Hand-over after the visit to the driving-experience operator.

They run simulator halls and want a three-axis motion platform (heave, pitch and roll) under their own cockpits. Their mechanics do all repairs with hand tools and a hoist, and a failed drive has to be changed within a shift. With their sister companies we expect about 100 machines a year. It is a middle-priced product: cost matters, but a lost weekend costs them more.

**Load.** Cockpit with people 550 kg, centre of mass up to 500 mm above the platform, 225 kg m² about its own centre in pitch and roll. They will drill their cockpit frames to our bolt pattern.

**Motion**
- Heave at least 270 mm. From mid height, 14° pitch and 16° roll each way.
- Around mid height, 300 mm/s and 0.25 g in heave, 40°/s and 350°/s² in tilt.
- Ten hours a day, much of it holding nearly still.
- A stop must hold the loaded platform where it is.

**Space**
- Floor area 1.8 x 1.6 m at any point of the travel, cockpit excluded.
- Platform top no more than 800 mm above the floor when down, for boarding.
- Under 480 kg. Two people roll it between bays, through a 1.6 m doorway.

**Site.** Dry indoor halls with uneven concrete, which we may drill. The bay is fenced with an interlocked gate. People board from the rear, so expect spilt drinks there.

**Supply.** 230 V single-phase, 23 A at most. Breakers, controller and stop relay are in a separate cabinet beside the machine, which also gives 24 V, a CAN bus and the stop lines.

Our shop and its regular suppliers cover casting, forging, welding, machining, grinding, gear cutting, sheet metal, moulding, coating and electronics assembly.

The designer's answer:

**What the legs must do**

Three motions need three actuators. I put the platform's three joints on a circle of 543 mm radius, one at the rear and two in front. A pitch of 14° moves the rear joint by 543 x sin 14° = 131 mm each way. A roll of 16° moves the front ones, 470 mm from the centreline, by 130 mm. So tilt and heave ask for nearly the same stroke, about 270 mm.

Six cylinders would do it, but they double the drives that the customer repairs. Three upright cylinders need a separate guide against surge, sway and yaw. I choose three cranked legs that guide themselves. In each, a wide yoke is hinged to the cranks parallel to the driven shaft and carries one ball joint at its top. The yoke can only swing in its own plane, so three of them at 120° hold the platform sideways.

**Crank and yoke**

The shaft lies 682 mm from the machine's centre, 139 mm outside the ball. With a 530 mm yoke, a 130 mm crank gives 270 mm between dead centres, with nothing in reserve. A 145 mm crank gives √(675² − 139²) − √(385² − 139²) = 301 mm.

The cranks can lift on the outer or the inner side. On the outer side the pin stands 284 mm outside the ball when the crank is level, the yoke leans 32°, and the joint is pushed sideways with 0.63 of its load. On the inner side the pin is at 537 mm, almost under the ball, so they swing inward.

**Torque**

Payload, top frame and yokes come to about 640 kg. A third of that on a 145 mm lever is 303 Nm.

- Load tilted 14°: its centre, 562 mm above the balls, moves 136 mm. That adds 5,400 N x 0.136 / 0.8145 x 0.145 = 131 Nm, so 434 Nm at rest.
- Heave at 0.25 g: 379 Nm, plus 76 Nm for the rotor's inertia, makes 455 Nm.
- Pitch at 350°/s² (6.1 rad/s²): (225 + 550 x 0.562²) x 6.1 = 2,440 Nm, which is 434 Nm at the rear crank. With the rotor's 103 Nm and the tilted load it makes about 970 Nm.

I buy a helical-bevel gearmotor of 63.9:1 with a 9 Nm servo motor, 18.5 Nm at peak. At 94 % it gives 540 Nm continuously and 1,100 Nm at peak. At 1,900 rpm the crank turns at 178°/s. Heave at 300 mm/s needs 119°/s and pitch at 40°/s needs 150°/s. The motor mostly holds a load at standstill, where a fan on its own shaft would not cool it, so the blower has a separate motor. The spring-applied 20 Nm brake holds 1,278 Nm at the crank.

The motor points at the machine's centre. Pointing outward it would end nearly 1.3 m from the centre, far outside the floor area.

**From shaft to platform**

Peak torque puts 1,100 / 0.145 = 7.6 kN on a ball. One crank would carry this on an overhung pin and give the yoke a narrow hinge against side load. Two cranks, one on each end of the shaft, take 3.8 kN each and set the pins 284 mm apart. In hard tilts the yoke's side load can raise one pin to an estimated 4.3 kN.

A forged crank would need dies for only 600 pieces a year. I bolt two laser-cut 6.35 mm S355 plates to a turned C45 hub and eye. The inner plate's two bores, finished in one set-up, fix the throw, and hardened dowels clock hub and eye. The pin's bearing sits nearer the outer plate, which takes about 3.1 of the 4.3 kN. Beside its window the stress is about 90 MPa: 24 from overall bending and 66 from local bending of the limbs. In hard tilts the torque in a hub reverses, so the hub sits tight on a ground spline and not on a key with play. Each pin runs in a sealed, self-aligning plain bearing.

The yoke is two 7.94 mm S355 plates, 36 mm apart, around the pivots and a threaded crown block. Its top joint is a bought rod end good for 26°; the linkage asks about 21°. The platform is three 9.53 mm pads over the balls, joined by folded 3.42 mm beams and braces. The payload thus goes nearly straight down into the legs, and the open middle saves mass.

**A chassis that comes apart in corners**

A welded frame would be stiff, but it needs machining after welding, and one bent corner would scrap it. I bolt three folded panels, a floor and lids into a hull. Each drive sits in its own corner between two 6.35 mm cheeks, tied by a sloping bridge and a base plate. A corner weighs about 80 kg and lifts out with a hoist.

The cost of this is the kink where cheek meets panel: a load on the levelling foot bends the sheet there. Cheeks and bridges are therefore of the cold-forming grade S355MC, with generous bend radii and half-round ends on the loaded reliefs.

At 100 machines a year everything flat or folded is laser cut and bent, and the joint pieces are turned or milled. No piece needs a die of its own. Faces that grip by friction stay free of powder.

Levelling feet stand 813 mm out. The castors hang 2 mm clear of the floor until the feet are screwed up. The rear gearbox alone gets a sheet hood, which keeps spilt drinks off its breather. The lids have no windows, which would let a drink run onto the inverters and the board. Between corner lid and centre lid 124 mm would lie open over each inverter, so a 1.9 mm sheet cover laps both lids there and is held by their screws.

**Wiring**

Two sockets, power and control, sit in the middle of one panel, far from the yokes. Each drive has its own mains circuit to an inverter on top of its motor. One board on the floor, under the centre lid, shares out 24 V, bus and stop lines with keyed plugs. Braking energy goes into three resistors over floor vents. An inductive sensor in each leg gives the reference just past the lower dead centre. No cable crosses a moving joint, and none hangs on the centre lid.

**Assembly and service**

The hull is bolted up on the bench and stood on its castors. The corners are lowered onto its wings, then wired from above and closed. Each crank is drawn onto its spline by a stud in the shaft's M12 thread. The yokes are stacked on their pivots, and the top frame comes down on the ball blocks' dowels. To change a drive, the mechanics hoist the platform off, take off that yoke, the gap covers and the lids, pull the cranks, take out the corner's anchors and lift it out. An inverter comes off from above, once the gap covers, the corner lid and the centre lid are off.

**Check against the brief**

- Payload 550 kg: met; 434 Nm at rest against 540 Nm.
- Bolt pattern for the cockpits: met; each pad has four M8 threads in line, 400, 445, 490 and 596 mm from the centre.
- Heave 270 mm: met, 301 mm. Pitch 14° and roll 16°: met; 131 and 130 mm are needed of the 150 mm each way.
- 300 mm/s and 40°/s around mid height: met, with 119 and 150 of the crank's 178°/s. Near the dead centres heave speed falls to zero, and 300 mm/s is there over the middle 220 mm or so.
- 0.25 g: met, 455 Nm. 350°/s²: met in torque, 970 of 1,100 Nm, but only on an anchored machine. Free-standing, a foot lifts at about 3,890 Nm / 644 kg m² = 6.0 rad/s², or 345°/s², and earlier when tilted. Each base plate has four holes for M12 anchors, and every machine must be anchored through them before anyone rides, so each bay has to be drilled. The plates stand about 100 mm above the floor, and an anchor tightened from the top alone would bend the cheeks and panels. So each machine comes with twelve M12 threaded rods, each with one nut under the plate and one on top. They screw into sleeves set flush in the floor, and come out again when the machine is rolled to another bay. Rods, nuts and sleeves are not in the model yet.
- Stop holds the load: met, 1,278 Nm against 434 Nm.
- Floor area 1.8 x 1.6 m: met, 1.59 x 1.45 m with the cranks at their outermost. Doorway 1.6 m: met, 1.45 m.
- Top when down, 800 mm at most: met, 707 mm above the floor.
- Mass under 480 kg: met as drawn, about 427 kg with castors and feet.
- 23 A: to be tested. I estimate 19 A in a heave somewhat harder than asked. The three drives could together draw more, so the cabinet's controller holds their sum to 22 A, which leaves 1 A for the cabinet's own 24 V supply and controller.
- Ten hours a day: missed as drawn. The sheet beside the bends has too little reserve and is not yet worked out for fatigue, as told below; after that the machine still has to be tested over such days.
- A drive change within a shift: to be tested.
- Repairs with hand tools and a hoist: not shown for the cranks. They sit tight on their splines, and their pins' bearings are pressed in. So a hand puller has to be chosen and tried, and spare cranks must come with bearing and pivot fitted.
- Uneven floor: met; each of the three feet has about 37 mm of thread left above its nut.
- Spilt drinks: met for what falls from above. The rear gearbox is hooded and the lids are closed. Each gap runs from 188 to 312 mm off the centre and its cover from 170 to 330 mm, so it laps the lids by 18 mm at either end. The rear bridge's two windows stay open, over the gear housing and 23 mm in front of the inverter; whether splashes from there do harm has to be tested. Air still enters through the panels' windows and the floor vents. Whether the drives stay cool enough, and whether a puddle creeps under the laps, has to be tested.
- Rolling by two people: to be tested.
- Price: not costed; bought and made pieces have to be priced before release.

The weakest places are the reliefs beside the bends of cheeks, bridges and panels. On feet that grip but are not anchored, I estimate 320 to 330 MPa against a yield of 355 in cheeks and bridges, and 213 against 235 in the panels, when the load tilts until a foot lifts. On a slippery floor they would yield locally, one more reason for the anchors. For a machine that carries people ten hours a day, 7 to 10 % below yield is too little. Before release, cheeks, bridges and panels need thicker sheet, worked out for fatigue and for the anchored machine at full tilt acceleration; it will use some of the 53 kg still free. The model still has the thinner sheet throughout. The cranks are unguarded and rely on the fenced bay. But riders sit inside that fence, so this stays open: we must ask the operator for the cockpits' outlines, and add guards wherever a hand or foot could reach a crank or yoke.

design.py (build123d, millimetres) builds the pieces and their assembly, and ends with product, the parts list, where each made piece names the folder of its shop programs. Its other words: bodies: what moves as one, the first standing still; joins: how the copies of a body hold; joints: a tree, each at 0 in the pose drawn; loops: pins that close a linkage; couples: gears, screws, belts and cables; cables: drawn only; order: each copy with the way it comes from, and how far; show: about six seconds of the product at work; carries: the load of its use; yearly: how many are made in a year; spec: the ratings, loads, sizes and flows of such a product; drives: what moves each axis; tools: tool points with their payload. Part 1 of 3:

FILE: design.py
"""Three-axis motion base for a 550 kg cockpit: three geared legs, each with two cranks, a yoke and a rod end."""
from math import asin, cos, degrees, dist, radians, sin, sqrt, tan

from build123d import *


# In a leg, u runs outward from the machine's centre and v across; on a side, n runs outward and w along. z rises from the floor.
LEG_ANGLES = (330, 210, 90)
LEG_TO_SIDE = 60

# Stock sheet and plate
SHEET, PANEL_T, BRIDGE_T, CHEEK_T, CRANK_T, YOKE_T, PLATE_T, SOLE_T = 3.42, 4.76, 4.76, 6.35, 6.35, 7.94, 9.53, 12.7
SHEET_R, PANEL_R, BRIDGE_R, CHEEK_R = 4, 5, 9, 8
SHEET_BEND, PANEL_BEND, BRIDGE_BEND, CHEEK_BEND = SHEET + SHEET_R, PANEL_T + PANEL_R, BRIDGE_T + BRIDGE_R, CHEEK_T + CHEEK_R
CLEAR = {4: 4.5, 5: 5.5, 6: 6.6, 8: 9, 10: 11, 12: 13, 24: 25}
PITCH = {4: 0.7, 5: 0.8, 6: 1, 8: 1.25, 10: 1.5, 12: 1.75, 24: 3}
CLINCH_HOLE, STANDOFF_D = 10.5, 7.1
SEAT_GRIP = 0.012  # interference of the ground bearing seats, k5 and M6
LEAD_IN, RING_EDGE = 0.5, 0.3
PILOT_PLAY, DOWEL_GRIP, DOWEL_PLAY, REAM_STOCK = 0.04, 0.02, 0.03, 0.2  # on the diameter

# Corner base
BASE_TOP = 122
BASE_BOTTOM = BASE_TOP - PLATE_T
FOOT_U, FOOT_LOBE_R = 813, 32
ANCHOR_US, ANCHOR_V, ANCHOR_LOBE_R = (510, 800), 100, 24
BASE_HALF, BASE_END, BASE_BLEND, SOLE_INSET = 88, 18, 22, 2
SOLE_SCREWS = [(802, 50), (520, 25)]
SOLE_NOTCH, SOLE_WINDOW = (44, 48), (640, 150, 50)  # width and floor; middle, length and width of the window
RISER_W, RISER, RISER_U = 26, 26, (566, 742)
FOOT_BOLT_US, FOOT_BOLT_V, GEAR_FOOT_TOP = (588, 718), 62, 170

# Linkage
SHAFT_HEIGHT = 132
SHAFT_U, SHAFT_Z = 682, BASE_TOP + CHEEK_T + RISER + SHAFT_HEIGHT
CRANK_R, CRANK_ANGLE, CRANK_RANGE = 145, 14, [-12, 182]  # dead centres at -7 and 182; the reference sensor switches at -10
YOKE_L, BALL_U = 530, 543
PIN_U, PIN_Z = SHAFT_U + CRANK_R * sin(radians(CRANK_ANGLE)), SHAFT_Z - CRANK_R * cos(radians(CRANK_ANGLE))
YOKE_LEAN = degrees(asin((PIN_U - BALL_U) / YOKE_L))
BALL_Z = PIN_Z + YOKE_L * cos(radians(YOKE_LEAN))

# Gearbox, from its output shaft: x outward, y across
GEAR_HALF, GEAR_WALL_HALF, GEAR_FRONT, GEAR_NOSE, GEAR_BACK = 82.5, 79, 100, 86, -182
GEAR_TOP, GEAR_SHOULDER, GEAR_BOTTOM, GEAR_BOSS_R = 371 - SHAFT_Z, 72, -126, 63
GEAR_PAD_V, GEAR_PADS, GEAR_PAD_T = 45, [(14, 72), (-123, -60)], 16
LOWER_PAD_T = 20  # it brings the nut behind the cheek's front window
FRONT_BOLT_V, FRONT_BOLT_ZS, TOP_BOLT_U = 68, (196, 326), 613  # the front bolts stand clear of the cheeks' bends
SIDE_PLUGS, FRONT_PLUG_Z, FRONT_RIB_Z, BREATHER_X = [(524, 168), (524, 210), (644, 166)], 213, 184, 52
TEETH = {"helical": (17, 65), "bevel": (12, 39), "output": (14, 72)}
HELICAL_M, BEVEL_R, BEVEL_FACE, OUTPUT_M, MESH_GAP = 1, 52, 1 / 3, 2, 0.25
BEVEL_Z = -60
BEVEL_X = -sqrt((OUTPUT_M * sum(TEETH["output"]) / 2) ** 2 - BEVEL_Z**2)
BEVEL_PINION_R = BEVEL_R * TEETH["bevel"][0] / TEETH["bevel"][1]
MOTOR_Z = BEVEL_Z + HELICAL_M * sum(TEETH["helical"]) / 2
WHEEL_Y, WHEEL_KEY, HELICAL_X = (2, 42), (16, 4), (-170, -152)  # the key's width and its height over the seat
OUTPUT_BEARING, OUTPUT_BEARING_V, SEAL_W, SEAL_V = (55, 90, 23), 44, 13, 69  # 32011, seal 55 x 90 x 13
SHAFT_BEARING, SHAFT_BEARING_V, CAP_W = (20, 47, 15), 52, 7  # 30204
PINION_BEARING, PINION_BEARING_XS = (17, 40, 13), (-148, -130)  # 30203
SHAFT_D, SHAFT_SHOULDER, SHAFT_END, SHAFT_TAP = 40, 85, 149, 28
SPLINES, SPLINE_ROOT, SPLINE_W, SPLINE_FROM = 8, 36, 7, 90  # ISO 14, 8 x 36 x 40, centred on its root; the teeth of both ends are in line
SPLINE_GRIP = 0.01  # the torque reverses, so the shaft's teeth are ground n6 and sit tight in the hub's H7 grooves
RUN, SEAL_GRIP = 0.05, 0.6

# Motor, from its flange: z toward the fan
MOTOR_FLANGE_D, MOTOR_SPIGOT_D, FRAME_D, FRAME_BORE, FRAME_L, FIN_D, FINS = 160, 110, 150, 138, 242, 172, 28
STATOR_Z, STATOR_BORE, MOTOR_BEARING, MOTOR_BEARING_ZS = (70, 175), 58, (20, 47, 14), (0, 226)  # 6204
BRAKE_D, DISC_Z, BRAKE_Z, ENCODER_D, ENCODER_Z = 124, (242.3, 250), (242, 287), 76, (287, 325)
BLOWER_D, BLOWER_Z, BLOWER_SHAFT, FAN_D, FAN_Z, FAN_BLADES = 56, (335, 376), 8, 160, (378, 402), 7
COWL_D, COWL_Z, COWL_T, COWL_EDGE, GRILLE_R, GRILLE_PITCH = 175, (215, 425), 1.5, 24, 52, 11
PEDESTAL_Z, PEDESTAL_HALF, PEDESTAL_TOP = (40, 180), 62, 100
INVERTER_SCREWS = [(54, 50), (54, 170), (-54, 50), (-54, 170)]
MOTOR_LEAD_Z, BRAKE_LEAD_Z, ENCODER_LEAD_Z, BLOWER_LEAD_Z = 58, 268, 302, 355
TERMINAL_Z, TERMINAL_V, TERMINAL_H = (185, 315), (92, 128), (-25, 68)
MOTOR_U, MOTOR_AXIS_Z = SHAFT_U + GEAR_BACK, SHAFT_Z + MOTOR_Z
INVERTER_U, INVERTER_HALF, INVERTER_FIN, INVERTER_FIN_PITCH, INVERTER_FINS_TO = (182, 476), 88, 12, 12, 350
INVERTER_Z = MOTOR_AXIS_Z + PEDESTAL_TOP
INVERTER_H, INVERTER_SKIRT, DOME_H, INVERTER_FOOT = 78, 22, 24, 8
INVERTER_GLAND_Z, INVERTER_GLAND_US, GLAND_L = 405, (360, 388, 416), 12
DOME_CAPS_U, DOME_CAP_PITCH, DOME_FINS_TO = 440, 22, 235

# Cheeks and bridge
CHEEK_V = GEAR_HALF + CHEEK_T
CHEEK_CORNER_U, WING_ANGLE, WING_L = 493, 35, 72
WING_SCREWS = [(57 if k % 2 == 0 else 28, 201 + 62 * k) for k in range(5)]  # from the corner, height
SLOPE, SLOPE_U, SLOPE_Z = 51, 532, 426
SLOPE_BEND, SLOPE_EAR, SLOPE_FLANGE_V = (-70, 20), 60, 52  # the bend ends clear of the wing
CHEEK_WAIST_Z, CHEEK_TAB_Z, CHEEK_FOOT_U, CHEEK_FLANGE_V = 250, (164, 224), (506, 752), 45
CHEEK_RELIEF = 6.4  # width of the reliefs beside its bends; those of the foot and the slope end in a half circle
CHEEK_TRIANGLE = [(518, 240), (596, 240), (518, 336)]
CHEEK_WINDOWS = [(591, 179, 48, 28, 3), (754, 197, 18, 43, 3), (525, 187, 22, 75, 10)]  # the front one ends clear of the tab's bend
CHEEK_HIDDEN_WINDOW = (716, 179, 44, 28, 3)
SENSOR_U, SENSOR_Z, SENSOR_GAP, SENSOR_L = 769, 141, 1.5, 88  # the gap, to the tip of an eye screw, is set by the two nuts
SENSOR_NUT = (17, 4)
BRIDGE_HALF, BRIDGE_TOP, BRIDGE_SCREW_V, BRIDGE_SCREW_PITCH = 81, 68, 68, 49
BRIDGE_WINDOW, BRIDGE_WINDOW_AT, BRIDGE_TAB = (98, 42, 5), (31, -27), (36, 16, 14)

# Hood of the rear gearbox
HOOD_T, HOOD_R, HOOD_HALF, HOOD_TOP_U, HOOD_SLOPES = 1.9, 2, 80, (662, 762), (21, 45)
HOOD_TAIL, HOOD_NOTCH, HOOD_APRON_Z, HOOD_SKIRT_Z, HOOD_STEP_U = 54, (46, 18, 27), 312, 356, 696
HOOD_SCREW = (717, 65)
HOOD_SIDE = [(498, 338, 3), (498, 394, 3), (539, 394, 3), (565, 362, 3), (587, 362, 3), (660, 381, 5), (692, 381, 3), (692, 306), (610, 306), (584, 338, 5)]  # u, z
HOOD_SIDE_SCREWS, HOOD_SIDE_ARCH = [(511, 385), (511, 355), (557, 351)], 69  # the screws stand clear of the cheek's bends
BUFFER, BUFFER_TAP = (15, 20), 7
GEAR_LUG_Z = SHAFT_Z + GEAR_SHOULDER + 6
HOOD_Z = GEAR_LUG_Z + BUFFER[1] + HOOD_T

# Chassis
PANEL_N, PANEL_Z, PANEL_FLANGE, PANEL_FLANGE_HALF, PANEL_RELIEF = 351, (172, 481), 48, 298, 5
PANEL_WING_END = 12
PANEL_WINDOW, PANEL_WINDOW_Z, PANEL_WINDOW_PITCH, PANEL_WINDOW_R = (150, 130), 385, 150, 9
RIM_N, CENTRE_SCREW_WS, LID_SCREW_WS, CASTOR_PLATE_WS = 326, (-70, 0, 70), (163, 244), (220, 270)
BACKING, BACKING_T, BACKING_Z, BACKING_SCREWS = (444, 100), 6.35, 252, (210, 75)
CENTRE_ARM = [(349, 98), (282, 130), (150, 130)]
LID_STUD_D, LID_STUD_R, LID_BACKING = 4, 96, (106, 34)
LID_FRONT, LID_BACK, LID_EAR_W = (487, 88), (312, 160), 147
COVER_BACK, COVER_WS, COVER_SCREW_WS = (170, 75), (50, 179), (CENTRE_SCREW_WS[-1], LID_SCREW_WS[0])  # it laps both lids and shares their screws
LAMP_U, LAMP, LAMP_LENS_H, LAMP_FLUTES = 360, (46, 194, 17), 7, (11, 15)
LAMP_SCREW_V, LAMP_STUD, LAMP_LEAD_V, LAMP_GLAND = 82, 12, 58, 12
CASTOR_U, CASTOR_TRAIL, CASTOR_AXLE_Z, WHEEL_D, WHEEL_W, TREAD = 389, 32, 58, 112, 40, 6
CASTOR_TOP, CASTOR_HOLES, CASTOR_TOP_T = (102, 114), (66.7, 92.1), 5  # standard 4 x 4 1/2 inch plate
CASTOR_PLATE_U, CASTOR_PLATE_WS_END = (338, 466), (205, 298)
CASTOR_Z = PANEL_Z[0] - YOKE_T
FLOOR_Z = PANEL_Z[0] - SHEET
RESISTOR, RESISTOR_FOOT, RESISTOR_HOLES, EAR_T = (150, 60, 48), 12, 166, 4  # the guard, and the air gap under it
RESISTOR_SEATS = [(120, 185), (120, 255), (240, 255)]  # for each leg: the side, turned from the sockets' side, and n
FLOOR_VENT, FLOOR_VENTS = (44, 8), (8, 16)  # a slot; their number and pitch
JUNCTION, JUNCTION_W, JUNCTION_HOLES, EARTH_W = (110, 80, 50), -140, 126, 95
SOCKET_W, SOCKET_HOLE, SOCKET_FLANGE, SOCKET_HOLES, SOCKET_DEPTH = 38, 30, 46, 34, 22  # far from the yokes
BOARD, BOARD_T, BOARD_N, BOARD_HOLES, STANDOFF_L = (110, 170), 2, 205, (56, 60), 20  # face up on the floor, under the centre lid
BOARD_Z = FLOOR_Z + STANDOFF_L
BOARD_PLUGS = {  # for each leg: x, y, and the way in which the lead leaves
    "Cabinet plug": [(48, SOCKET_W, 0)], "Inverter plug": [(-48, -33, 180), (27, 78, 90), (27, -78, 270)], "Sensor plug": [(-48, -1, 180), (-5, 78, 90), (-5, -78, 270)],
    "Lamp plug": [(-48, 20, 180), (-27, 78, 90), (-27, -78, 270)], "Resistor plug": [(-48, 43, 180), (-48, 69, 180), (-48, -67, 180)]}
POLES = {"Cabinet plug": 12, "Inverter plug": 8, "Sensor plug": 3, "Lamp plug": 2, "Resistor plug": 4}
PLUG_PITCH, PLUG_H, PLUG_EAR, PLUG_ENTRY = 3.5, 21, 5, (-7.4, 17)  # MC 1,5 with screw flanges
FEED_HANDS = (1, -1, 1)  # for each leg: the side, +v or -v, along which its leads run
TIE_BASE, TIE_LOOP, TIE_H = 20, (14, 16.5), 10.5

# Crank
CRANK_V, CRANK_GAP = 109.5, 34
HUB_V = (CRANK_V + CRANK_T, CRANK_V + CRANK_T + CRANK_GAP)
CRANK_OUT = HUB_V[1] + CRANK_T
HUB_D, HUB_PCD, HUB_SCREWS, HUB_PILOT = 93, 74, 8, 52
EYE_D, EYE_PCD, EYE_SCREWS, EYE_SCREW_L, EYE_MOUTH = 71, 58, 6, 60, 38
EYE_PILOT, EYE_PILOT_L = 44, 5
CRANK_DOWEL, DOWEL_SEAT = (6, 40), (4, 4.6)  # ISO 8734, hardened; how deep the outer plate is reamed and drilled for it
HUB_DOWEL = (HUB_PCD / 2 * cos(radians(180 / HUB_SCREWS)), HUB_PCD / 2 * sin(radians(180 / HUB_SCREWS)))
EYE_DOWEL = (-EYE_PCD / 2, 0)
CRANK_DOWELS = [HUB_DOWEL, (CRANK_R + EYE_DOWEL[0], EYE_DOWEL[1])]
SENSOR_TIP_V = CRANK_OUT - EYE_SCREW_L - SENSOR_GAP
HUB_RIM, EYE_RIM = HUB_D - 1, EYE_D - 1
CRANK_WINDOW, CRANK_WINDOW_AT = (44, 34, 4), 77
PIN_BEARING, PIN_BALL = (25, 42, 16), (35.5, 20)  # ISO 12240-1 series E, size 25: it aligns itself to 7 degrees
PIN_BEARING_V, JOURNAL, EYE_SEAT = HUB_V[1] - PIN_BEARING[2], PIN_BEARING[0] + SEAT_GRIP, PIN_BEARING[1] - SEAT_GRIP
PIN_V = PIN_BEARING_V + PIN_BEARING[2] / 2
PIN_BALL_V, PIVOT_V = PIN_V - PIN_BALL[1] / 2, PIN_V + PIN_BALL[1] / 2
END_WASHER = (32, 8)
THICK_WASHER, BRIDGE_WASHER, TOP_WASHER = (13, 30, 6), (8.4, 16, 1.6), (10.5, 20, 2)  # DIN 7349 M12, ISO 7089 M8 and M10

# Yoke: v across, s from the pivots toward the ball
YOKE_GAP, YOKE_IN, YOKE_OUT = 36, 194, 244
YOKE_HALF = [(0, 410), (84, 410, 10), (92, 413), (116, 413, 45), (YOKE_IN, 340, 60), (YOKE_IN, 20, 8), (186, 12, 8), (186, -15, 13), (250, -15, 13), (250, 14, 8),
             (YOKE_OUT, 20, 8), (YOKE_OUT, 363, 70), (137, 464, 70), (90, 464, 10), (80, 470, 10), (0, 470)]
PIVOT_SCREW_VS, SPACER_HOLES, CROWN_HOLES = (199, 219, 239), [(219, 90), (219, 230), (169, 401)], [(44, 460), (25, 440), (44, 420)]
YOKE_HOLE, SPACER_D = 8.4, 25
FITTED_HOLE, FITTED_SHANK, FITTED_CLEAR = 9, (8.98, 49), 9.4  # H7 and f7; of each three, the outer two bolts bear in the plates
CROWN_W, CROWN_S = 112, (410, 470)
PIVOT_D, PIVOT_NECK, PIVOT_CONE, PIVOT_FLAT_TO, PIVOT_END, PIVOT_TAP = 48, 32, (161, 186), 250.5, 256, 22
PIVOT_PILOT = (8.5, 27)
ROD_D, ROD_PITCH, ROD_L, ROD_HEAD, ROD_RACE, ROD_NUT = 30, 2, 152, (70, 25), 58, (46, 15)
BALL_D, BALL_W, BALL_BORE = 50.8, 42, 20  # the wide ball stays under the race to 26 degrees, and the linkage asks 21
BALL_SPACER_D = 28
BALL_SPIGOT, BALL_SPACER_IN, BALL_BOLT_HOLE = BALL_BORE - PILOT_PLAY, BALL_W / 2 - 1, 12.2

# Top frame
BLOCK_V, BLOCK_L, BLOCK_EAR, BLOCK_ABOVE, BLOCK_BELOW, BLOCK_BOSS, BLOCK_SCREW_U = (29, 51), 108, 24, 39.5, 20, (25, 19), 41
BLOCK_DOWEL, BLOCK_DOWEL_IN, BLOCK_DOWEL_SLOT = (8, 20), 12, (10, 8.3)  # ISO 2338; the under plate has a hole for one and a slot for the other
UNDER_Z = BALL_Z + BLOCK_ABOVE
BEAM_TOP = UNDER_Z + PLATE_T + SHEET
PAD_TOP = BEAM_TOP + PLATE_T
BEAM_N, BEAM_H, BEAM_FLANGE, SKIRT_V, BEAM_TIP, BEAM_SLOT_V = 304, 76, 50, 86, 621, 15
SKIRT = [(BEAM_TIP, 23), (BEAM_TIP - 10, 33), (545, 33)]  # u, depth
SKIRT_DEPTH, BEAM_SEAM, BEAM_SEAM_ANGLE, BEAM_RELIEF = 70, 1, 20, 4
BEAM_WINDOW, BEAM_WINDOW_DEPTH, BEAM_WINDOWS = (47, 41), 39, [(0, -1), (63, 1), (195, -1), (261, 1)]
PAD = [(BEAM_TIP, 63, 4), (606, 80, 4), (461, 80, 6), (384, 124, 6), (372, 112, 4)]
UNDER = [(BEAM_TIP, 65, 2), (613, 72, 4), (461, 72, 6), (386, 115, 6), (376, 105, 4)]
PAD_SCREWS, PAYLOAD_US = [(607, 58), (468, 58), (402, 88)], (400, 445, 490, 596)
BRACE_U, BRACE_FLANGE, BRACE_HALF, BRACE_SCREW, BRACE_END = 205, 55, 168, (277, 40), (300, 6)
BRACE_WINDOWS = [(0, -1), (63, 1)]


def to_leg(n, w):
    """(u, v) in the nearer leg of a point on a side."""
    a = radians(LEG_TO_SIDE)
    return n * cos(a) + w * sin(a), n * sin(a) - w * cos(a)


to_side = to_leg  # the mapping is a reflection, and so its own inverse


def on_line(n, v):
    """u where the line at n along a side crosses the line at v along a leg."""
    return (n - v * sin(radians(LEG_TO_SIDE))) / cos(radians(LEG_TO_SIDE))


def setback(reach, angle):
    return reach * tan(radians(angle / 2))


def slope(along, out=0):
    """(u, z) on the cheek's sloping flange."""
    a = radians(SLOPE)
    return SLOPE_U - along * cos(a) + out * sin(a), SLOPE_Z + along * sin(a) + out * cos(a)


def wing(along, out=0):
    """(u, v) on the outer face of the cheek's wing."""
    a = radians(WING_ANGLE)
    return CHEEK_CORNER_U - along * sin(a) + out * cos(a), CHEEK_V + along * cos(a) + out * sin(a)


PANEL_WING_ANGLE = LEG_TO_SIDE - WING_ANGLE
PANEL_CORNER_S = (PANEL_N - to_side(*wing(0, -CHEEK_T))[0]) / sin(radians(PANEL_WING_ANGLE))
PANEL_HALF = to_side(*wing(PANEL_CORNER_S, -CHEEK_T))[1]
BLOCK_MID = sum(BLOCK_V) / 2
BLOCK_SCREWS = [(BALL_U + k * BLOCK_SCREW_U, BLOCK_MID) for k in (-1, 1)]
RIM_WS = {"top": [*CENTRE_SCREW_WS, *(k * w for w in LID_SCREW_WS for k in (1, -1))], "bottom": [*CENTRE_SCREW_WS, *(k * w for w in CASTOR_PLATE_WS for k in (1, -1))]}


def both(points):
    """The points and their mirror images across the x axis, in order round an outline."""
    return [*points, *((p[0], -p[1], *p[2:]) for p in reversed(points) if p[1])]


def across(points):
    """The points and their mirror images across the y axis, in order round an outline."""
    return [*points, *((-p[0], *p[1:]) for p in reversed(points) if p[0])]


def outline(points):
    """A polygon; a third number rounds that corner."""
    flat = [p[:2] for p in points]
    if sum(a[0] * b[1] - a[1] * b[0] for a, b in zip(flat, flat[1:] + flat[:1])) < 0:
        flat.reverse()
    with BuildSketch() as s:
        Polygon(*flat, align=None)
        for x, y, r in (p for p in points if len(p) > 2):
            fillet(s.vertices().sort_by_distance((x, y, 0))[0], r)
    return s.sketch


def triangle(x, y, size, way, r):
    """A round-cornered window, centred in its height, that points up (1) or down (-1)."""
    base, low = size[0] / 2, y - way * (size[1] - r) / 2
    return outline([(x - base, low, r), (x + base, low, r), (x, low + way * size[1], r)])


def fold(face, a, b, angle, t, r):
    """The bend of a sheet that lies from 0 to t on face, along a to b with the flange on the left; and the flange's plane, which carries on in the same coordinates."""
    hinge = t + r if angle > 0 else -r
    start, end = (face.from_local_coords((*p, hinge)) for p in (a, b))
    axis = Axis(start, end - start) if angle > 0 else Axis(end, start - end)
    edge = Face(Wire.make_polygon([face.from_local_coords(p) for p in ((*a, 0), (*b, 0), (*b, t), (*a, t))]))
    origin = axis.position + (face.origin - axis.position).rotate(Axis((0, 0, 0), axis.direction), abs(angle))
    x_dir, z_dir = (d.rotate(Axis((0, 0, 0), axis.direction), abs(angle)) for d in (face.x_dir, face.z_dir))
    return Solid.revolve(edge, abs(angle), axis), Plane(origin, x_dir, z_dir)


def turned(profile):
    """A body of revolution about z from (radius, z) corners."""
    with BuildPart() as p:
        with BuildSketch(Plane.XZ):
            add(outline(profile))
        revolve(axis=Axis.Z)
    return p.part


def ring(bore, outside, z0, z1, edge=0):
    r, R = bore / 2, outside / 2
    if not edge:
        return turned([(r, z0), (R, z0), (R, z1), (r, z1)])
    return turned([(r + edge, z0), (R - edge, z0), (R, z0 + edge), (R, z1 - edge), (R - edge, z1), (r + edge, z1), (r, z1 - edge), (r, z0 + edge)])


def block(x, y, z):
    return Solid.make_box(abs(x[1] - x[0]), abs(y[1] - y[0]), abs(z[1] - z[0]), Plane((min(x), min(y), min(z))))


def rod(d, start, way, length):
    return Solid.make_cylinder(d / 2, length, Plane(start, z_dir=way))


def lead_in(d, mouth, way):
    """What a 45 degree chamfer takes from a hole that runs this way from its mouth."""
    return Solid.make_cone(d / 2 + LEAD_IN, d / 2 - LEAD_IN, 2 * LEAD_IN, Plane(mouth, z_dir=way))


def spline(root, tip, width):
    """The section of a straight-sided spline, with a tooth along x."""
    with BuildSketch() as s:
        with PolarLocations(tip / 2, SPLINES):
            Rectangle(tip - root / 2, width)
        Circle(tip / 2, mode=Mode.INTERSECT)
        Circle(root / 2)
    return s.sketch


# ---------------------------------------------------------------- chassis

def socket_holes():
    with BuildSketch() as s:
        with Locations((SOCKET_W, 0), (-SOCKET_W, 0)):
            Circle(SOCKET_HOLE / 2)
            with GridLocations(SOCKET_HOLES, SOCKET_HOLES, 2, 2):
                Circle(CLEAR[4] / 2)
    return s.sketch


def make_side_panel(sockets=False):
    web = Plane((0, 0, -PANEL_Z[0]), x_dir=(0, -1, 0), z_dir=(-1, 0, 0))
    half = PANEL_HALF - setback(PANEL_BEND, PANEL_WING_ANGLE)
    (low, high), end = PANEL_Z, PANEL_FLANGE_HALF
    bend_low, bend_high = low + PANEL_BEND, high - PANEL_BEND
    along_wing = lambda s: half + PANEL_CORNER_S - s - setback(PANEL_BEND, PANEL_WING_ANGLE)
    with BuildPart() as p:
        with BuildSketch(web):
            add(outline(across([(end + PANEL_RELIEF, bend_low), (end + PANEL_RELIEF, low + 1), (half, low + 1), (half, high - 1), (end + PANEL_RELIEF, high - 1), (end + PANEL_RELIEF, bend_high)])))
            with Locations(*across([(end + PANEL_RELIEF / 2, z) for z in (bend_low, bend_high)])):
                Circle(PANEL_RELIEF / 2, mode=Mode.SUBTRACT)
            for k in (-1, 0, 1):
                add(triangle(k * PANEL_WINDOW_PITCH, PANEL_WINDOW_Z, PANEL_WINDOW, 1 if k else -1, PANEL_WINDOW_R), mode=Mode.SUBTRACT)
            with Locations((0, BACKING_Z)), GridLocations(*BACKING_SCREWS, 3, 2):
                Circle(CLEAR[5] / 2, mode=Mode.SUBTRACT)
            if sockets:
                with Locations((0, BACKING_Z)):
                    add(socket_holes(), mode=Mode.SUBTRACT)
        extrude(amount=PANEL_T)
        for k, y, rim in ((1, bend_high, "top"), (-1, bend_low, "bottom")):
            bend, flange = fold(web, (-k * end, y), (k * end, y), 90, PANEL_T, PANEL_R)
            add(bend)
            tip = y + k * (PANEL_FLANGE - PANEL_BEND)
            with BuildSketch(flange):
                add(outline(across([(end, y), (end, tip, 5)])))
                with Locations(*[(w, y + k * (PANEL_N - RIM_N - PANEL_BEND)) for w in RIM_WS[rim]]):
                    Circle(CLINCH_HOLE / 2, mode=Mode.SUBTRACT)
            extrude(amount=PANEL_T)
        for k in (1, -1):
            ends = [(k * half, high - 1), (k * half, low + 1)][::k]
            bend, flange = fold(web, *ends, PANEL_WING_ANGLE, PANEL_T, PANEL_R)
            add(bend)
            tip = k * along_wing(PANEL_WING_END)
            with BuildSketch(flange):
                add(outline([*ends, (tip, ends[1][1], 5), (tip, ends[0][1], 5)]))
                with Locations(*[(k * along_wing(s), z) for s, z in WING_SCREWS]):
                    Circle(CLINCH_HOLE / 2, mode=Mode.SUBTRACT)
            extrude(amount=PANEL_T)
    return p.part


def make_socket_panel():
    return make_side_panel(sockets=True)


def make_backing_plate():
    with BuildPart() as p:
        with BuildSketch():
            RectangleRounded(*BACKING, 6)
            with GridLocations(*BACKING_SCREWS, 3, 2):
                Circle(5 / 2, mode=Mode.SUBTRACT)
            with Locations((EARTH_W, 0), *[(JUNCTION_W + k * JUNCTION_HOLES / 2, 0) for k in (1, -1)]):
                Circle(5 / 2, mode=Mode.SUBTRACT)
            add(socket_holes(), mode=Mode.SUBTRACT)
        extrude(amount=BACKING_T)
    return p.part


def three_ways(points):
    """The corners, and the same turned by 120 and 240 degrees."""
    return [(x * cos(radians(a)) - y * sin(radians(a)), x * sin(radians(a)) + y * cos(radians(a)), *r) for a in (0, 120, 240) for x, y, *r in points]


def three_arms():
    """The outline and rim holes that lid and floor share."""
    arm = [(n, w, 8) for n, w in CENTRE_ARM]
    with BuildSketch() as s:
        add(outline(three_ways([*((n, -w, r) for n, w, r in reversed(arm)), *arm])))
        with PolarLocations(0, 3), Locations(*[(RIM_N, w) for w in CENTRE_SCREW_WS]):
            Circle(CLEAR[8] / 2, mode=Mode.SUBTRACT)
    return s.sketch


def make_centre_plate():
    with BuildPart() as p:
        with BuildSketch():
            add(three_arms())
            with PolarLocations(LID_STUD_R, 3, LEG_TO_SIDE):
                Circle(LID_STUD_D / 2, mode=Mode.SUBTRACT)
        extrude(amount=SHEET)
    return p.part


def make_lid_backing():
    reach, half = LID_BACKING
    with BuildPart() as p:
        with BuildSketch():
            add(outline(three_ways([(reach, -half, 5), (reach, half, 5)])))
            with PolarLocations(LID_STUD_R, 3):
                Circle(CLEAR[LID_STUD_D] / 2, mode=Mode.SUBTRACT)
        extrude(amount=HOOD_T)
    return p.part


def make_floor_plate():
    with BuildPart() as p:
        with BuildSketch():
            add(three_arms())
            with Locations((BOARD_N, 0)), GridLocations(*BOARD_HOLES, 2, 3):
                Circle(STANDOFF_D / 2, mode=Mode.SUBTRACT)
            with Locations(*[Rot(0, 0, side) * Pos(n, 0) for side, n in RESISTOR_SEATS]):
                with GridLocations(0, RESISTOR_HOLES, 1, 2):
                    Circle(5 / 2, mode=Mode.SUBTRACT)
                with GridLocations(0, FLOOR_VENTS[1], 1, FLOOR_VENTS[0]):
                    SlotOverall(*FLOOR_VENT, mode=Mode.SUBTRACT)
        extrude(amount=SHEET)
    return p.part


def make_corner_lid():
    edge = PANEL_N - 1
    with BuildPart() as p:
        with BuildSketch(Plane((-LAMP_U, 0, 0))):
            add(outline(both([(*LID_FRONT, 6), (*to_leg(edge, PANEL_HALF), 6), (*to_leg(edge, LID_EAR_W), 6), (*to_leg(PANEL_N - PANEL_FLANGE, LID_EAR_W), 6), (*LID_BACK, 10)])))
            with Locations(*both([to_leg(RIM_N, w) for w in LID_SCREW_WS])):
                Circle(CLEAR[8] / 2, mode=Mode.SUBTRACT)
            with Locations(*both([(LAMP_U, LAMP_SCREW_V)])):
                Circle(CLEAR[5] / 2, mode=Mode.SUBTRACT)
            with Locations(*both([(LAMP_U, LAMP_LEAD_V)])):
                Circle(LAMP_GLAND / 2, mode=Mode.SUBTRACT)
        extrude(amount=SHEET)
    return p.part


def make_gap_cover():
    """It closes the gap between corner lid and centre lid, over the inverter."""
    edge = PANEL_N - 1
    with BuildPart() as p:
        with BuildSketch(Plane((-COVER_BACK[0], 0, 0))):
            add(outline(both([(*to_leg(edge, COVER_WS[1]), 6), (*to_leg(edge, COVER_WS[0]), 6), (*COVER_BACK, 6)])))
            with Locations(*both([to_leg(RIM_N, w) for w in COVER_SCREW_WS])):
                Circle(CLEAR[8] / 2, mode=Mode.SUBTRACT)
        extrude(amount=HOOD_T)
    return p.part


def make_castor_plate():
    edge, (back, front) = PANEL_N - 1, CASTOR_PLATE_U
    rear, fore = (to_leg(edge, w) for w in CASTOR_PLATE_WS_END)
    with BuildPart() as p:
        with BuildSketch(Plane((-CASTOR_U, 0, 0))):
            add(outline(both([(front, 100, 8), (*fore, 6), (*rear, 6), (*to_leg(PANEL_N - PANEL_FLANGE, CASTOR_PLATE_WS_END[0]), 6), (back, 135, 10)])))
            with Locations(*both([to_leg(RIM_N, w) for w in CASTOR_PLATE_WS])):
                Circle(CLEAR[8] / 2, mode=Mode.SUBTRACT)
            with Locations((CASTOR_U, 0)), GridLocations(*CASTOR_HOLES, 2, 2):
                Circle(8 / 2, mode=Mode.SUBTRACT)
        extrude(amount=YOKE_T)
    return p.part


def make_right_cheek(hooded=False):
    web = Plane((-SHAFT_U, CHEEK_V, -SHAFT_Z), x_dir=(1, 0, 0), z_dir=(0, -1, 0))
    wing_angle = 90 - WING_ANGLE
    back = CHEEK_CORNER_U + setback(CHEEK_R, wing_angle)
    along_wing = lambda s: back + setback(CHEEK_R, wing_angle) - s
    inward = lambda v: CHEEK_V - CHEEK_BEND - v
    nose = SHAFT_U + GEAR_FRONT
    front, foot, low = nose - CHEEK_R, BASE_TOP + CHEEK_BEND, BASE_TOP + 1
    (foot0, foot1), (tab0, tab1), (e0, e1), gap = CHEEK_FOOT_U, CHEEK_TAB_Z, SLOPE_BEND, CHEEK_RELIEF
    edge = lambda e, out=0: slope(e, out - CHEEK_BEND)
    waist = edge((CHEEK_WAIST_Z - edge(0)[1]) / sin(radians(SLOPE)))
    peak = edge((edge(0)[0] - back) / cos(radians(SLOPE)))
    with BuildPart() as p:
        with BuildSketch(web):
            add(outline([(back, low), (foot0 - gap, low), (foot0 - gap, foot), (foot1 + gap, foot), (foot1 + gap, low), (nose, low, 3), (nose, tab0 - gap),
                         (front - gap / 2, tab0 - gap), (front - gap / 2, tab0), (front, tab0), (front, tab1 + 8), (front - 16, CHEEK_WAIST_Z, 5), (*waist, 30), peak]))
            with Locations((foot0 - gap / 2, foot), (foot1 + gap / 2, foot), edge(e1 + gap / 2)):
                Circle(gap / 2, mode=Mode.SUBTRACT)
            add(outline([(*c, 4) for c in CHEEK_TRIANGLE]), mode=Mode.SUBTRACT)
            for u, z, *size in (*CHEEK_WINDOWS, CHEEK_HIDDEN_WINDOW):
                with Locations((u, z)):
                    RectangleRounded(*size, mode=Mode.SUBTRACT)
            with Locations(SIDE_PLUGS[2]):
                Circle(22 / 2, mode=Mode.SUBTRACT)
            with Locations((SENSOR_U, SENSOR_Z)):
                Circle(12.5 / 2, mode=Mode.SUBTRACT)
            if hooded:
                with Locations(*HOOD_SIDE_SCREWS):
                    Circle(CLEAR[5] / 2, mode=Mode.SUBTRACT)
        extrude(amount=CHEEK_T)
        # wing, bolted to the side panel
        bend, flange = fold(web, (back, low), peak, -wing_angle, CHEEK_T, CHEEK_R)
        add(bend)
        with BuildSketch(flange):
            add(outline([(back, low), peak, (along_wing(10), peak[1]), (along_wing(10), PANEL_Z[1] - 2, 4), (along_wing(WING_L), PANEL_Z[1] - 2, 4),
                         (along_wing(WING_L), PANEL_Z[0] + 1, 4), (along_wing(8), low)]))
            with Locations(*[(along_wing(s), z) for s, z in WING_SCREWS]):
                Circle(CLEAR[8] / 2, mode=Mode.SUBTRACT)
        extrude(amount=CHEEK_T)
        # foot, between base plate and riser
        bend, flange = fold(web, (foot1, foot), (foot0, foot), 90, CHEEK_T, CHEEK_R)
        add(bend)
        with BuildSketch(flange):
            add(outline([(foot0, foot), (foot1, foot), (foot1, foot - inward(CHEEK_FLANGE_V), 5), (foot0, foot - inward(CHEEK_FLANGE_V), 5)]))
            with Locations(*[(u, foot - inward(FOOT_BOLT_V)) for u in FOOT_BOLT_US]):
                Circle(CLEAR[10] / 2, mode=Mode.SUBTRACT)
        extrude(amount=CHEEK_T)
        # tab on the gearbox's front pad
        bend, flange = fold(web, (front, tab1), (front, tab0), 90, CHEEK_T, CHEEK_R)
        add(bend)
        tip = front + inward(CHEEK_FLANGE_V)
        with BuildSketch(flange):
            add(outline([(front, tab0), (tip, tab0, 5), (tip, tab1 - 10), (tip - 10, tab1), (front, tab1)]))
            with Locations((front + inward(FRONT_BOLT_V), FRONT_BOLT_ZS[0])):
                Circle(CLEAR[10] / 2, mode=Mode.SUBTRACT)
        extrude(amount=CHEEK_T)
        # sloping seat of the bridge
        bend, flange = fold(web, edge(e1), edge(e0), 90, CHEEK_T, CHEEK_R)
        add(bend)
        with BuildSketch(flange):
            add(outline([edge(e0), (*edge(e0, inward(SLOPE_FLANGE_V)), 4), (*edge(SLOPE_EAR, inward(SLOPE_FLANGE_V)), 4), edge(SLOPE_EAR, -2), edge(e1 + 8, -2), edge(e1)]))
            with Locations(*[edge(k * BRIDGE_SCREW_PITCH, inward(BRIDGE_SCREW_V)) for k in (-1, 0, 1)]):
                Circle(CLINCH_HOLE / 2, mode=Mode.SUBTRACT)
        extrude(amount=CHEEK_T)
    return p.part


def make_left_cheek(hooded=False):
    with BuildPart() as p:
        add(make_right_cheek(hooded))
        mirror(about=Plane.XZ, mode=Mode.REPLACE)
    return p.part


def make_rear_right_cheek():
    return make_right_cheek(hooded=True)


def make_rear_left_cheek():
    return make_left_cheek(hooded=True)


def make_hood_side():
    with BuildPart() as p:
        with BuildSketch(Plane((-SHAFT_U, -SHAFT_Z, 0))):
            add(outline(HOOD_SIDE))
            with Locations((SHAFT_U, SHAFT_Z)):
                Circle(HOOD_SIDE_ARCH, mode=Mode.SUBTRACT)
            with Locations(*HOOD_SIDE_SCREWS):
                Circle(CLEAR[5] / 2, mode=Mode.SUBTRACT)
        extrude(amount=HOOD_T)
    return p.part


def make_bridge():
    corner = (SHAFT_Z + GEAR_TOP - SLOPE_Z) / sin(radians(SLOPE))
    low = corner + setback(BRIDGE_BEND, SLOPE)
    hole = low - (TOP_BOLT_U - slope(corner)[0] - setback(BRIDGE_BEND, SLOPE))
    root, tip, past = BRIDGE_TAB
    with BuildPart() as p:
        with BuildSketch():
            add(outline(across([(BRIDGE_HALF, low, 4), (BRIDGE_HALF, BRIDGE_TOP, 4)])))
            with Locations(*across([(root + PANEL_RELIEF / 2, low)])):
                Circle(PANEL_RELIEF / 2, mode=Mode.SUBTRACT)
            with Locations(*[(0, e) for e in BRIDGE_WINDOW_AT]):
                RectangleRounded(*BRIDGE_WINDOW, mode=Mode.SUBTRACT)
            with GridLocations(2 * BRIDGE_SCREW_V, BRIDGE_SCREW_PITCH, 2, 3):
                Circle(CLEAR[8] / 2, mode=Mode.SUBTRACT)
        extrude(amount=BRIDGE_T)
        bend, flange = fold(Plane.XY, (root, low), (-root, low), SLOPE, BRIDGE_T, BRIDGE_R)
        add(bend)
        with BuildSketch(flange):
            add(outline(across([(root, low), (root, low - 14, 6), (tip, hole - past, 8)])))
            with Locations((0, hole)):
                Circle(CLEAR[10] / 2, mode=Mode.SUBTRACT)
        extrude(amount=BRIDGE_T)
    return p.part


def make_hood():
    top = Plane((-SHAFT_U, 0, 0), x_dir=(1, 0, 0), z_dir=(0, 0, -1))
    reach, (fall, drop), nose = HOOD_T + HOOD_R, HOOD_SLOPES, SHAFT_U + GEAR_FRONT + HOOD_T
    back, front, side = HOOD_TOP_U[0] + setback(reach, fall), HOOD_TOP_U[1] - setback(reach, drop), HOOD_HALF - reach
    half, relief = side - 2, 2
    brow = front + (nose - HOOD_TOP_U[1]) / cos(radians(drop)) - 2 * setback(reach, drop)
    brow_z = HOOD_Z - (nose - HOOD_TOP_U[1]) * tan(radians(drop))
    down_apron = lambda z: brow + brow_z - z - setback(reach, 90 - drop)
    down_skirt = lambda z: side + HOOD_Z - z - reach
    with BuildPart() as p:
        with BuildSketch(top):
            add(outline(both([(front, half), (front - relief, half), (front - relief, side), (back + relief, side), (back + relief, half), (back, half)])))
            with Locations(*both([HOOD_SCREW])):
                Circle(CLEAR[5] / 2, mode=Mode.SUBTRACT)
        extrude(amount=HOOD_T)
        # tail, notched round the bridge's screw
        bend, tail = fold(top, (back, -half), (back, half), fall, HOOD_T, HOOD_R)
        add(bend)
        mouth, floor, depth = HOOD_NOTCH
        with BuildSketch(tail):
            add(outline(both([(back, half), (back - HOOD_TAIL, half, 3), (back - HOOD_TAIL, mouth, 3), (back - HOOD_TAIL + depth, floor, 5)])))
        extrude(amount=HOOD_T)
        # brow, and the apron on the gearbox's upper pads
        bend, flange = fold(top, (front, half), (front, -half), drop, HOOD_T, HOOD_R)
        add(bend)
        with BuildSketch(flange):
            add(outline(both([(front, half), (brow, half)])))
        extrude(amount=HOOD_T)
        bend, apron = fold(flange, (brow, half), (brow, -half), 90 - drop, HOOD_T, HOOD_R)
        add(bend)
        with BuildSketch(apron):
            add(outline(both([(brow, half), (brow + 4, half), (brow + 14, GEAR_HALF, 5), (down_apron(HOOD_APRON_Z), GEAR_HALF, 5)])))
            with Locations(*both([(down_apron(FRONT_BOLT_ZS[1]), FRONT_BOLT_V)])):
                Circle(CLEAR[10] / 2, mode=Mode.SUBTRACT)
        extrude(amount=HOOD_T)
        # skirts
        eave, sill = side + relief, down_skirt(GEAR_LUG_Z + 1.5)
        rear = back - HOOD_TAIL * cos(radians(fall))
        corners = [(back + relief, side), (front - relief, side), (front - relief, eave), (front, eave), (front + (sill - eave) / tan(radians(drop)), sill), (HOOD_STEP_U, sill),
                   (HOOD_STEP_U, down_skirt(HOOD_SKIRT_Z), 3), (rear, down_skirt(HOOD_SKIRT_Z), 3), (rear, eave + (back - rear) * tan(radians(fall)) - 5), (back - 14, eave), (back + relief, eave)]
        for k in (1, -1):
            sided = [(u, k * v, *r) for u, v, *r in corners]
            bend, skirt = fold(top, *sided[:2][::k], 90, HOOD_T, HOOD_R)
            add(bend)
            with BuildSketch(skirt):
                add(outline(sided))
            extrude(amount=HOOD_T)
    return p.part


def lobed(inset):
    """The outline that base plate and sole plate share."""
    back, front = ANCHOR_US
    with BuildSketch() as s:
        add(outline(both([(front + BASE_END - inset, BASE_HALF - inset), (back - BASE_END + inset, BASE_HALF - inset)])))
        with Locations(*both([(u, ANCHOR_V) for u in ANCHOR_US])):
            Circle(ANCHOR_LOBE_R - inset)
        with Locations((FOOT_U, 0)):
            Circle(FOOT_LOBE_R - inset)
        fillet(s.vertices().filter_by(lambda c: 1 < abs(c.Y) < ANCHOR_V - 1), BASE_BLEND + inset)
        with Locations(*both([(u, ANCHOR_V) for u in ANCHOR_US])):
            Circle(CLEAR[12] / 2, mode=Mode.SUBTRACT)
    return s.sketch


def make_base_plate():
    with BuildPart() as p:
        with BuildSketch(Plane((-SHAFT_U, 0, 0))):
            add(lobed(0))
            for d, places in ((24, [(FOOT_U, 0)]), (10, both([(u, FOOT_BOLT_V) for u in FOOT_BOLT_US])), (8, both(SOLE_SCREWS))):
                with Locations(*places):
                    Circle(CLEAR[d] / 2, mode=Mode.SUBTRACT)
        extrude(amount=PLATE_T)
    return p.part


def make_sole_plate():
    width, floor = SOLE_NOTCH
    with BuildPart() as p:
        with BuildSketch(Plane((-SHAFT_U, 0, 0))):
            add(lobed(SOLE_INSET))
            with Locations(*both([(u, floor + 30) for u in FOOT_BOLT_US])):
                RectangleRounded(width, 60, 10, mode=Mode.SUBTRACT)
            with Locations((SOLE_WINDOW[0], 0)):
                RectangleRounded(*SOLE_WINDOW[1:], 12, mode=Mode.SUBTRACT)
            for d, places in ((24, [(FOOT_U, 0)]), (8, both(SOLE_SCREWS))):
                with Locations(*places):
                    Circle(d / 2, mode=Mode.SUBTRACT)
        extrude(amount=SOLE_T)
    return p.part

def make_riser():
    with BuildPart() as p:
        with BuildSketch(Plane((-RISER_U[0], 0, 0))):
            add(outline(both([(u, RISER_W / 2) for u in RISER_U])))
            with Locations(*[(u, 0) for u in FOOT_BOLT_US]):
                Circle(CLEAR[10] / 2, mode=Mode.SUBTRACT)
        extrude(amount=RISER)
    return p.part


def make_interface_board():
    with BuildPart() as p:
        with BuildSketch():
            Rectangle(*BOARD)
            with GridLocations(*BOARD_HOLES, 2, 3):
                Circle(4.3 / 2, mode=Mode.SUBTRACT)
        extrude(amount=BOARD_T)
    return p.part


# ---------------------------------------------------------------- crank and yoke

def crank_plate(shaft_hole, eye_hole):
    lean = asin((HUB_D - EYE_D) / 2 / CRANK_R)
    with BuildSketch() as s:
        Circle(HUB_D / 2)
        with Locations((CRANK_R, 0)):
            Circle(EYE_D / 2)
        add(outline(both([(x + d / 2 * sin(lean), d / 2 * cos(lean)) for x, d in ((CRANK_R, EYE_D), (0, HUB_D))])))
        Circle(shaft_hole / 2, mode=Mode.SUBTRACT)
        with PolarLocations(HUB_PCD / 2, HUB_SCREWS):
            Circle(YOKE_HOLE / 2, mode=Mode.SUBTRACT)
        with Locations((CRANK_WINDOW_AT, 0)):
            RectangleRounded(*CRANK_WINDOW, mode=Mode.SUBTRACT)
        with Locations((CRANK_R, 0)):
            Circle(eye_hole / 2, mode=Mode.SUBTRACT)
            with PolarLocations(EYE_PCD / 2, EYE_SCREWS, 180 / EYE_SCREWS):
                Circle(CLEAR[6] / 2, mode=Mode.SUBTRACT)
    return s.sketch


def make_inner_crank_plate():
    """Its two bores set the throw, and its dowel holes clock hub and eye."""
    slip = CRANK_DOWEL[0] + DOWEL_PLAY
    with BuildPart() as p:
        extrude(crank_plate(HUB_PILOT, EYE_PILOT), amount=CRANK_T)
        with Locations(*CRANK_DOWELS):
            Hole(slip / 2)
        for d, at in ((HUB_PILOT, (0, 0)), (EYE_PILOT, (CRANK_R, 0)), *((slip, at) for at in CRANK_DOWELS)):
            add(lead_in(d, (*at, CRANK_T), (0, 0, -1)), mode=Mode.SUBTRACT)
    return p.part


def make_outer_crank_plate():
    slip, (reamed, drilled) = CRANK_DOWEL[0] + DOWEL_PLAY, DOWEL_SEAT
    with BuildPart() as p:
        extrude(crank_plate(CLEAR[12], EYE_MOUTH), amount=CRANK_T)
        with Locations(*CRANK_DOWELS):
            add(turned([(0, 0), (slip / 2 + RING_EDGE, 0), (slip / 2, RING_EDGE), (slip / 2, reamed), ((CRANK_DOWEL[0] - REAM_STOCK) / 2, reamed),
                        ((CRANK_DOWEL[0] - REAM_STOCK) / 2, drilled), (0, drilled)]), mode=Mode.SUBTRACT)
    return p.part


def make_crank_hub():
    bore, spigot, rim, tail, c = SPLINE_ROOT / 2, (HUB_PILOT - PILOT_PLAY) / 2, HUB_RIM / 2, SHAFT_SHOULDER - HUB_V[0], LEAD_IN
    with BuildPart() as p:
        add(turned([(bore + c, tail), (spigot - c, tail), (spigot, tail + c), (spigot, 0), (rim - c, 0), (rim, c), (rim, CRANK_GAP - c), (rim - c, CRANK_GAP),
                    (bore + c, CRANK_GAP), (bore, CRANK_GAP - c), (bore, tail + c)]))
        with BuildSketch(Plane.XY.offset(tail)):
            add(spline(SPLINE_ROOT, SHAFT_D, SPLINE_W))
            with PolarLocations(HUB_PCD / 2, HUB_SCREWS):
                Circle(YOKE_HOLE / 2)
            with Locations(HUB_DOWEL):
                Circle((CRANK_DOWEL[0] - DOWEL_GRIP) / 2)
        extrude(amount=CRANK_GAP - tail, mode=Mode.SUBTRACT)
        add(lead_in(CRANK_DOWEL[0] - DOWEL_GRIP, (*HUB_DOWEL, CRANK_GAP), (0, 0, -1)), mode=Mode.SUBTRACT)
    return p.part


def make_crank_eye():
    seat, mouth, rim, shoulder, c = EYE_SEAT / 2, EYE_MOUTH / 2, EYE_RIM / 2, CRANK_GAP - PIN_BEARING[2], LEAD_IN
    spigot, tail = (EYE_PILOT - PILOT_PLAY) / 2, -EYE_PILOT_L
    with BuildPart() as p:
        add(turned([(mouth + c, tail), (spigot - c, tail), (spigot, tail + c), (spigot, 0), (rim - c, 0), (rim, c), (rim, CRANK_GAP - c), (rim - c, CRANK_GAP),
                    (seat + c, CRANK_GAP), (seat, CRANK_GAP - c), (seat, shoulder), (mouth, shoulder), (mouth, tail + c)]))
        with Locations((0, 0, CRANK_GAP)):
            with PolarLocations(EYE_PCD / 2, EYE_SCREWS, 180 / EYE_SCREWS):
                Hole(CLEAR[6] / 2)
            with Locations(EYE_DOWEL):
                Hole((CRANK_DOWEL[0] - DOWEL_GRIP) / 2)
        add(lead_in(CRANK_DOWEL[0] - DOWEL_GRIP, (*EYE_DOWEL, CRANK_GAP), (0, 0, -1)), mode=Mode.SUBTRACT)
    return p.part


PIVOT_START = PIN_BALL_V + 0.5
PIVOT_PROFILE = [(JOURNAL / 2 - 0.8, PIVOT_START), (JOURNAL / 2, PIVOT_START + 0.8), (JOURNAL / 2, PIVOT_V), (PIVOT_NECK / 2, PIVOT_V),
                 (PIVOT_NECK / 2, PIVOT_CONE[0]), (PIVOT_D / 2, PIVOT_CONE[1]), (PIVOT_D / 2, PIVOT_END - 2), (PIVOT_D / 2 - 2, PIVOT_END)]


def make_pivot():
    with BuildPart() as p:
        add(turned([(r, v - PIVOT_V) for r, v in [(0, PIVOT_START), *PIVOT_PROFILE, (0, PIVOT_END)]]))
        add(turned([(r, PIVOT_START - PIVOT_V + z) for r, z in ((0, 0), (5, 0), (5, PIVOT_TAP), (PIVOT_PILOT[0] / 2, PIVOT_TAP), (PIVOT_PILOT[0] / 2, PIVOT_PILOT[1]),
                                                                (0, PIVOT_PILOT[1] + PIVOT_PILOT[0] / 2 * tan(radians(20))))]), mode=Mode.SUBTRACT)
        for k in (1, -1):
            add(block((k * YOKE_GAP / 2, k * PIVOT_D), (-PIVOT_D, PIVOT_D), (0, PIVOT_FLAT_TO - PIVOT_V)), mode=Mode.SUBTRACT)
        with Locations(Plane.YZ), Locations(*[(0, v - PIVOT_V) for v in PIVOT_SCREW_VS]):
            Hole(FITTED_HOLE / 2)
        for v in PIVOT_SCREW_VS:
            add(lead_in(FITTED_HOLE, (YOKE_GAP / 2, 0, v - PIVOT_V), (-1, 0, 0)), mode=Mode.SUBTRACT)
    return p.part


def make_end_washer():
    with BuildPart() as p:
        add(ring(CLEAR[10], END_WASHER[0], 0, END_WASHER[1], RING_EDGE))
    return p.part


YOKE_HOLES = {"pivot": across([(v, 0) for v in PIVOT_SCREW_VS]), "spacer": across(SPACER_HOLES), "crown": across(CROWN_HOLES)}


def make_yoke_plate():
    with BuildPart() as p:
        with BuildSketch():
            add(outline(across(YOKE_HALF[1:-1])))
            for d, places in ((YOKE_HOLE, YOKE_HOLES["spacer"] + YOKE_HOLES["crown"]), (FITTED_HOLE, across([(v, 0) for v in PIVOT_SCREW_VS[::2]])),
                              (FITTED_CLEAR, across([(PIVOT_SCREW_VS[1], 0)]))):
                with Locations(*places):
                    Circle(d / 2, mode=Mode.SUBTRACT)
        extrude(amount=YOKE_T)
    return p.part


def make_yoke_spacer():
    with BuildPart() as p:
        add(ring(YOKE_HOLE, SPACER_D, 0, YOKE_GAP, RING_EDGE))
    return p.part


def make_crown_block():
    height = CROWN_S[1] - CROWN_S[0]
    with BuildPart() as p:
        Box(CROWN_W, height, YOKE_GAP, align=(Align.CENTER, Align.MIN, Align.MIN))
        with Locations(*[(v, s - CROWN_S[0], YOKE_GAP) for v, s in YOKE_HOLES["crown"]]):
            Hole(YOKE_HOLE / 2)
        add(rod(ROD_D, (0, 0, YOKE_GAP / 2), (0, 1, 0), height), mode=Mode.SUBTRACT)
    return p.part


# ---------------------------------------------------------------- top frame

def make_ball_spacer():
    bore, spigot, rim, out, c = BALL_BOLT_HOLE / 2, BALL_SPIGOT / 2, BALL_SPACER_D / 2, BLOCK_V[0] - BALL_W / 2, LEAD_IN
    with BuildPart() as p:
        add(turned([(bore, -BALL_SPACER_IN), (spigot - c, -BALL_SPACER_IN), (spigot, c - BALL_SPACER_IN), (spigot, 0), (rim, 0),
                    (rim, out - c), (rim - c, out), (bore + c, out), (bore, out - c)]))
    return p.part


BLOCK_OUTLINE = across([(BLOCK_L / 2, BLOCK_ABOVE), (BLOCK_L / 2, BLOCK_ABOVE - BLOCK_EAR), (BLOCK_BOSS[0], BLOCK_ABOVE - BLOCK_EAR, 5.5), (BLOCK_BOSS[1], -BLOCK_BELOW, 7)])


def make_ball_block():
    thick = BLOCK_V[1] - BLOCK_V[0]
    with BuildPart() as p:
        with BuildSketch():
            add(outline(BLOCK_OUTLINE))
            Circle(BALL_BOLT_HOLE / 2, mode=Mode.SUBTRACT)
        extrude(amount=thick)
        for k in (1, -1):
            add(rod(CLEAR[10], (k * BLOCK_SCREW_U, BLOCK_ABOVE, thick / 2), (0, -1, 0), BLOCK_EAR), mode=Mode.SUBTRACT)
        for z, way in ((0, 1), (thick, -1)):
            add(lead_in(BALL_BOLT_HOLE, (0, 0, z), (0, 0, way)), mode=Mode.SUBTRACT)
        grip, pilot = (BLOCK_DOWEL[0] - DOWEL_GRIP) / 2, (BLOCK_DOWEL[0] - REAM_STOCK) / 2
        with Locations(Plane((0, BLOCK_ABOVE, thick / 2), z_dir=(0, -1, 0))):
            add(turned([(0, 0), (grip + LEAD_IN, 0), (grip, LEAD_IN), (grip, BLOCK_DOWEL_IN), (pilot, BLOCK_DOWEL_IN), (pilot, BLOCK_DOWEL_IN + 1), (0, BLOCK_DOWEL_IN + 1)]),
                mode=Mode.SUBTRACT)
    return p.part


def make_top_beam():
    web = Plane((0, 0, 0), x_dir=(0, -1, 0), z_dir=(-1, 0, 0))
    knee, splay = on_line(BEAM_N, SKIRT_V), 90 - LEG_TO_SIDE
    half = to_side(knee, SKIRT_V)[1] - setback(SHEET_R, splay)
    top, bottom, end, foot_end = -SHEET_BEND, SHEET_BEND - BEAM_H, half - BEAM_SEAM, half - 2 * BEAM_RELIEF
    along_skirt = lambda u: half + u - knee - setback(SHEET_R, splay)
    inward = lambda depth: depth - SHEET_BEND
    slant = lambda depth: inward(depth) * tan(radians(BEAM_SEAM_ANGLE))
    with BuildPart() as p:
        with BuildSketch(web):
            add(outline(across([(foot_end, bottom), (foot_end, bottom + 2), (foot_end + BEAM_RELIEF, bottom + 2), (foot_end + BEAM_RELIEF, -SKIRT_DEPTH), (half, -SKIRT_DEPTH),
                                (half, top - 2), (end, top - 2), (end, top)])))
            for w, way in across(BEAM_WINDOWS):
                add(triangle(w, -BEAM_WINDOW_DEPTH, BEAM_WINDOW, way, 4), mode=Mode.SUBTRACT)
        extrude(amount=SHEET)
        for k, y, reach, cut_back, screws in ((1, top, end, slant(BEAM_FLANGE), [BRACE_SCREW, to_side(*PAD_SCREWS[2])]), (-1, bottom, foot_end, 0, [BRACE_SCREW])):
            bend, flange = fold(web, (-k * reach, y), (k * reach, y), 90, SHEET, SHEET_R)
            add(bend)
            with BuildSketch(flange):
                add(outline(across([(reach, y), (reach - cut_back, y + k * inward(BEAM_FLANGE), 8)])))
                with Locations(*across([(w, y + k * inward(BEAM_N - n)) for n, w in screws])):
                    Circle(CLEAR[8] / 2, mode=Mode.SUBTRACT)
            extrude(amount=SHEET)
        # a skirt along each pad, with the flange that pad and under plate grip
        root, tip, width = half + BEAM_SEAM, along_skirt(BEAM_TIP), SKIRT_V - BEAM_SLOT_V
        for k in (1, -1):
            sided = lambda corners: [(k * x, *rest) for x, *rest in corners]
            bend, skirt = fold(web, *sided([(half, top - 2), (half, -SKIRT_DEPTH)])[::k], -splay, SHEET, SHEET_R)
            add(bend)
            with BuildSketch(skirt):
                add(outline(sided([(half, -SKIRT_DEPTH), (half, top - 2), (root, top - 2), (root, top), (tip, top), *((along_skirt(u), -depth, 3) for u, depth in SKIRT)])))
            extrude(amount=SHEET)
            bend, flange = fold(skirt, *sided([(root, top), (tip, top)])[::k], 90, SHEET, SHEET_R)
            add(bend)
            with BuildSketch(flange):
                add(outline(sided([(root, top), (tip, top), (tip, top + inward(width), 3), (root - slant(width), top + inward(width), 8)])))
                for d, places in ((10, BLOCK_SCREWS), (8, PAD_SCREWS[:2])):
                    with Locations(*sided([(along_skirt(u), top + inward(SKIRT_V - v)) for u, v in places])):
                        Circle(CLEAR[d] / 2, mode=Mode.SUBTRACT)
            extrude(amount=SHEET)
    return p.part


def make_brace():
    web = Plane((0, 0, 0), x_dir=(0, -1, 0), z_dir=(-1, 0, 0))
    half, reach, back = BEAM_H / 2 - SHEET_R, BRACE_U - SHEET_BEND, BRACE_U - BRACE_FLANGE
    across_at = lambda u: (BRACE_END[0] - u * cos(radians(LEG_TO_SIDE))) / sin(radians(LEG_TO_SIDE))
    tip = to_leg(*BRACE_END)
    ear = [(reach, BRACE_HALF), (reach - 2, BRACE_HALF), (reach - 2, across_at(reach - 2), 5), (*tip, 3), (back, tip[1] - (tip[0] - back) * tan(radians(LEG_TO_SIDE)), 3)]
    with BuildPart() as p:
        with BuildSketch(web):
            Rectangle(2 * BRACE_HALF, 2 * half)
            for v, way in across(BRACE_WINDOWS):
                add(triangle(v, 0, BEAM_WINDOW, way, 4), mode=Mode.SUBTRACT)
        extrude(amount=SHEET)
        for k in (1, -1):
            at = lambda u, v, *r: (v, k * (half + reach - u), *r)
            bend, flange = fold(web, (-k * BRACE_HALF, k * half), (k * BRACE_HALF, k * half), 90, SHEET, SHEET_R)
            add(bend)
            with BuildSketch(flange):
                add(outline(across([at(*corner) for corner in ear])))
                with Locations(*across([at(*to_leg(*BRACE_SCREW))])):
                    Circle(CLEAR[8] / 2, mode=Mode.SUBTRACT)
            extrude(amount=SHEET)
    return p.part


COUNTERSINK = {8: 18, 10: 22.5}  # ISO 10642
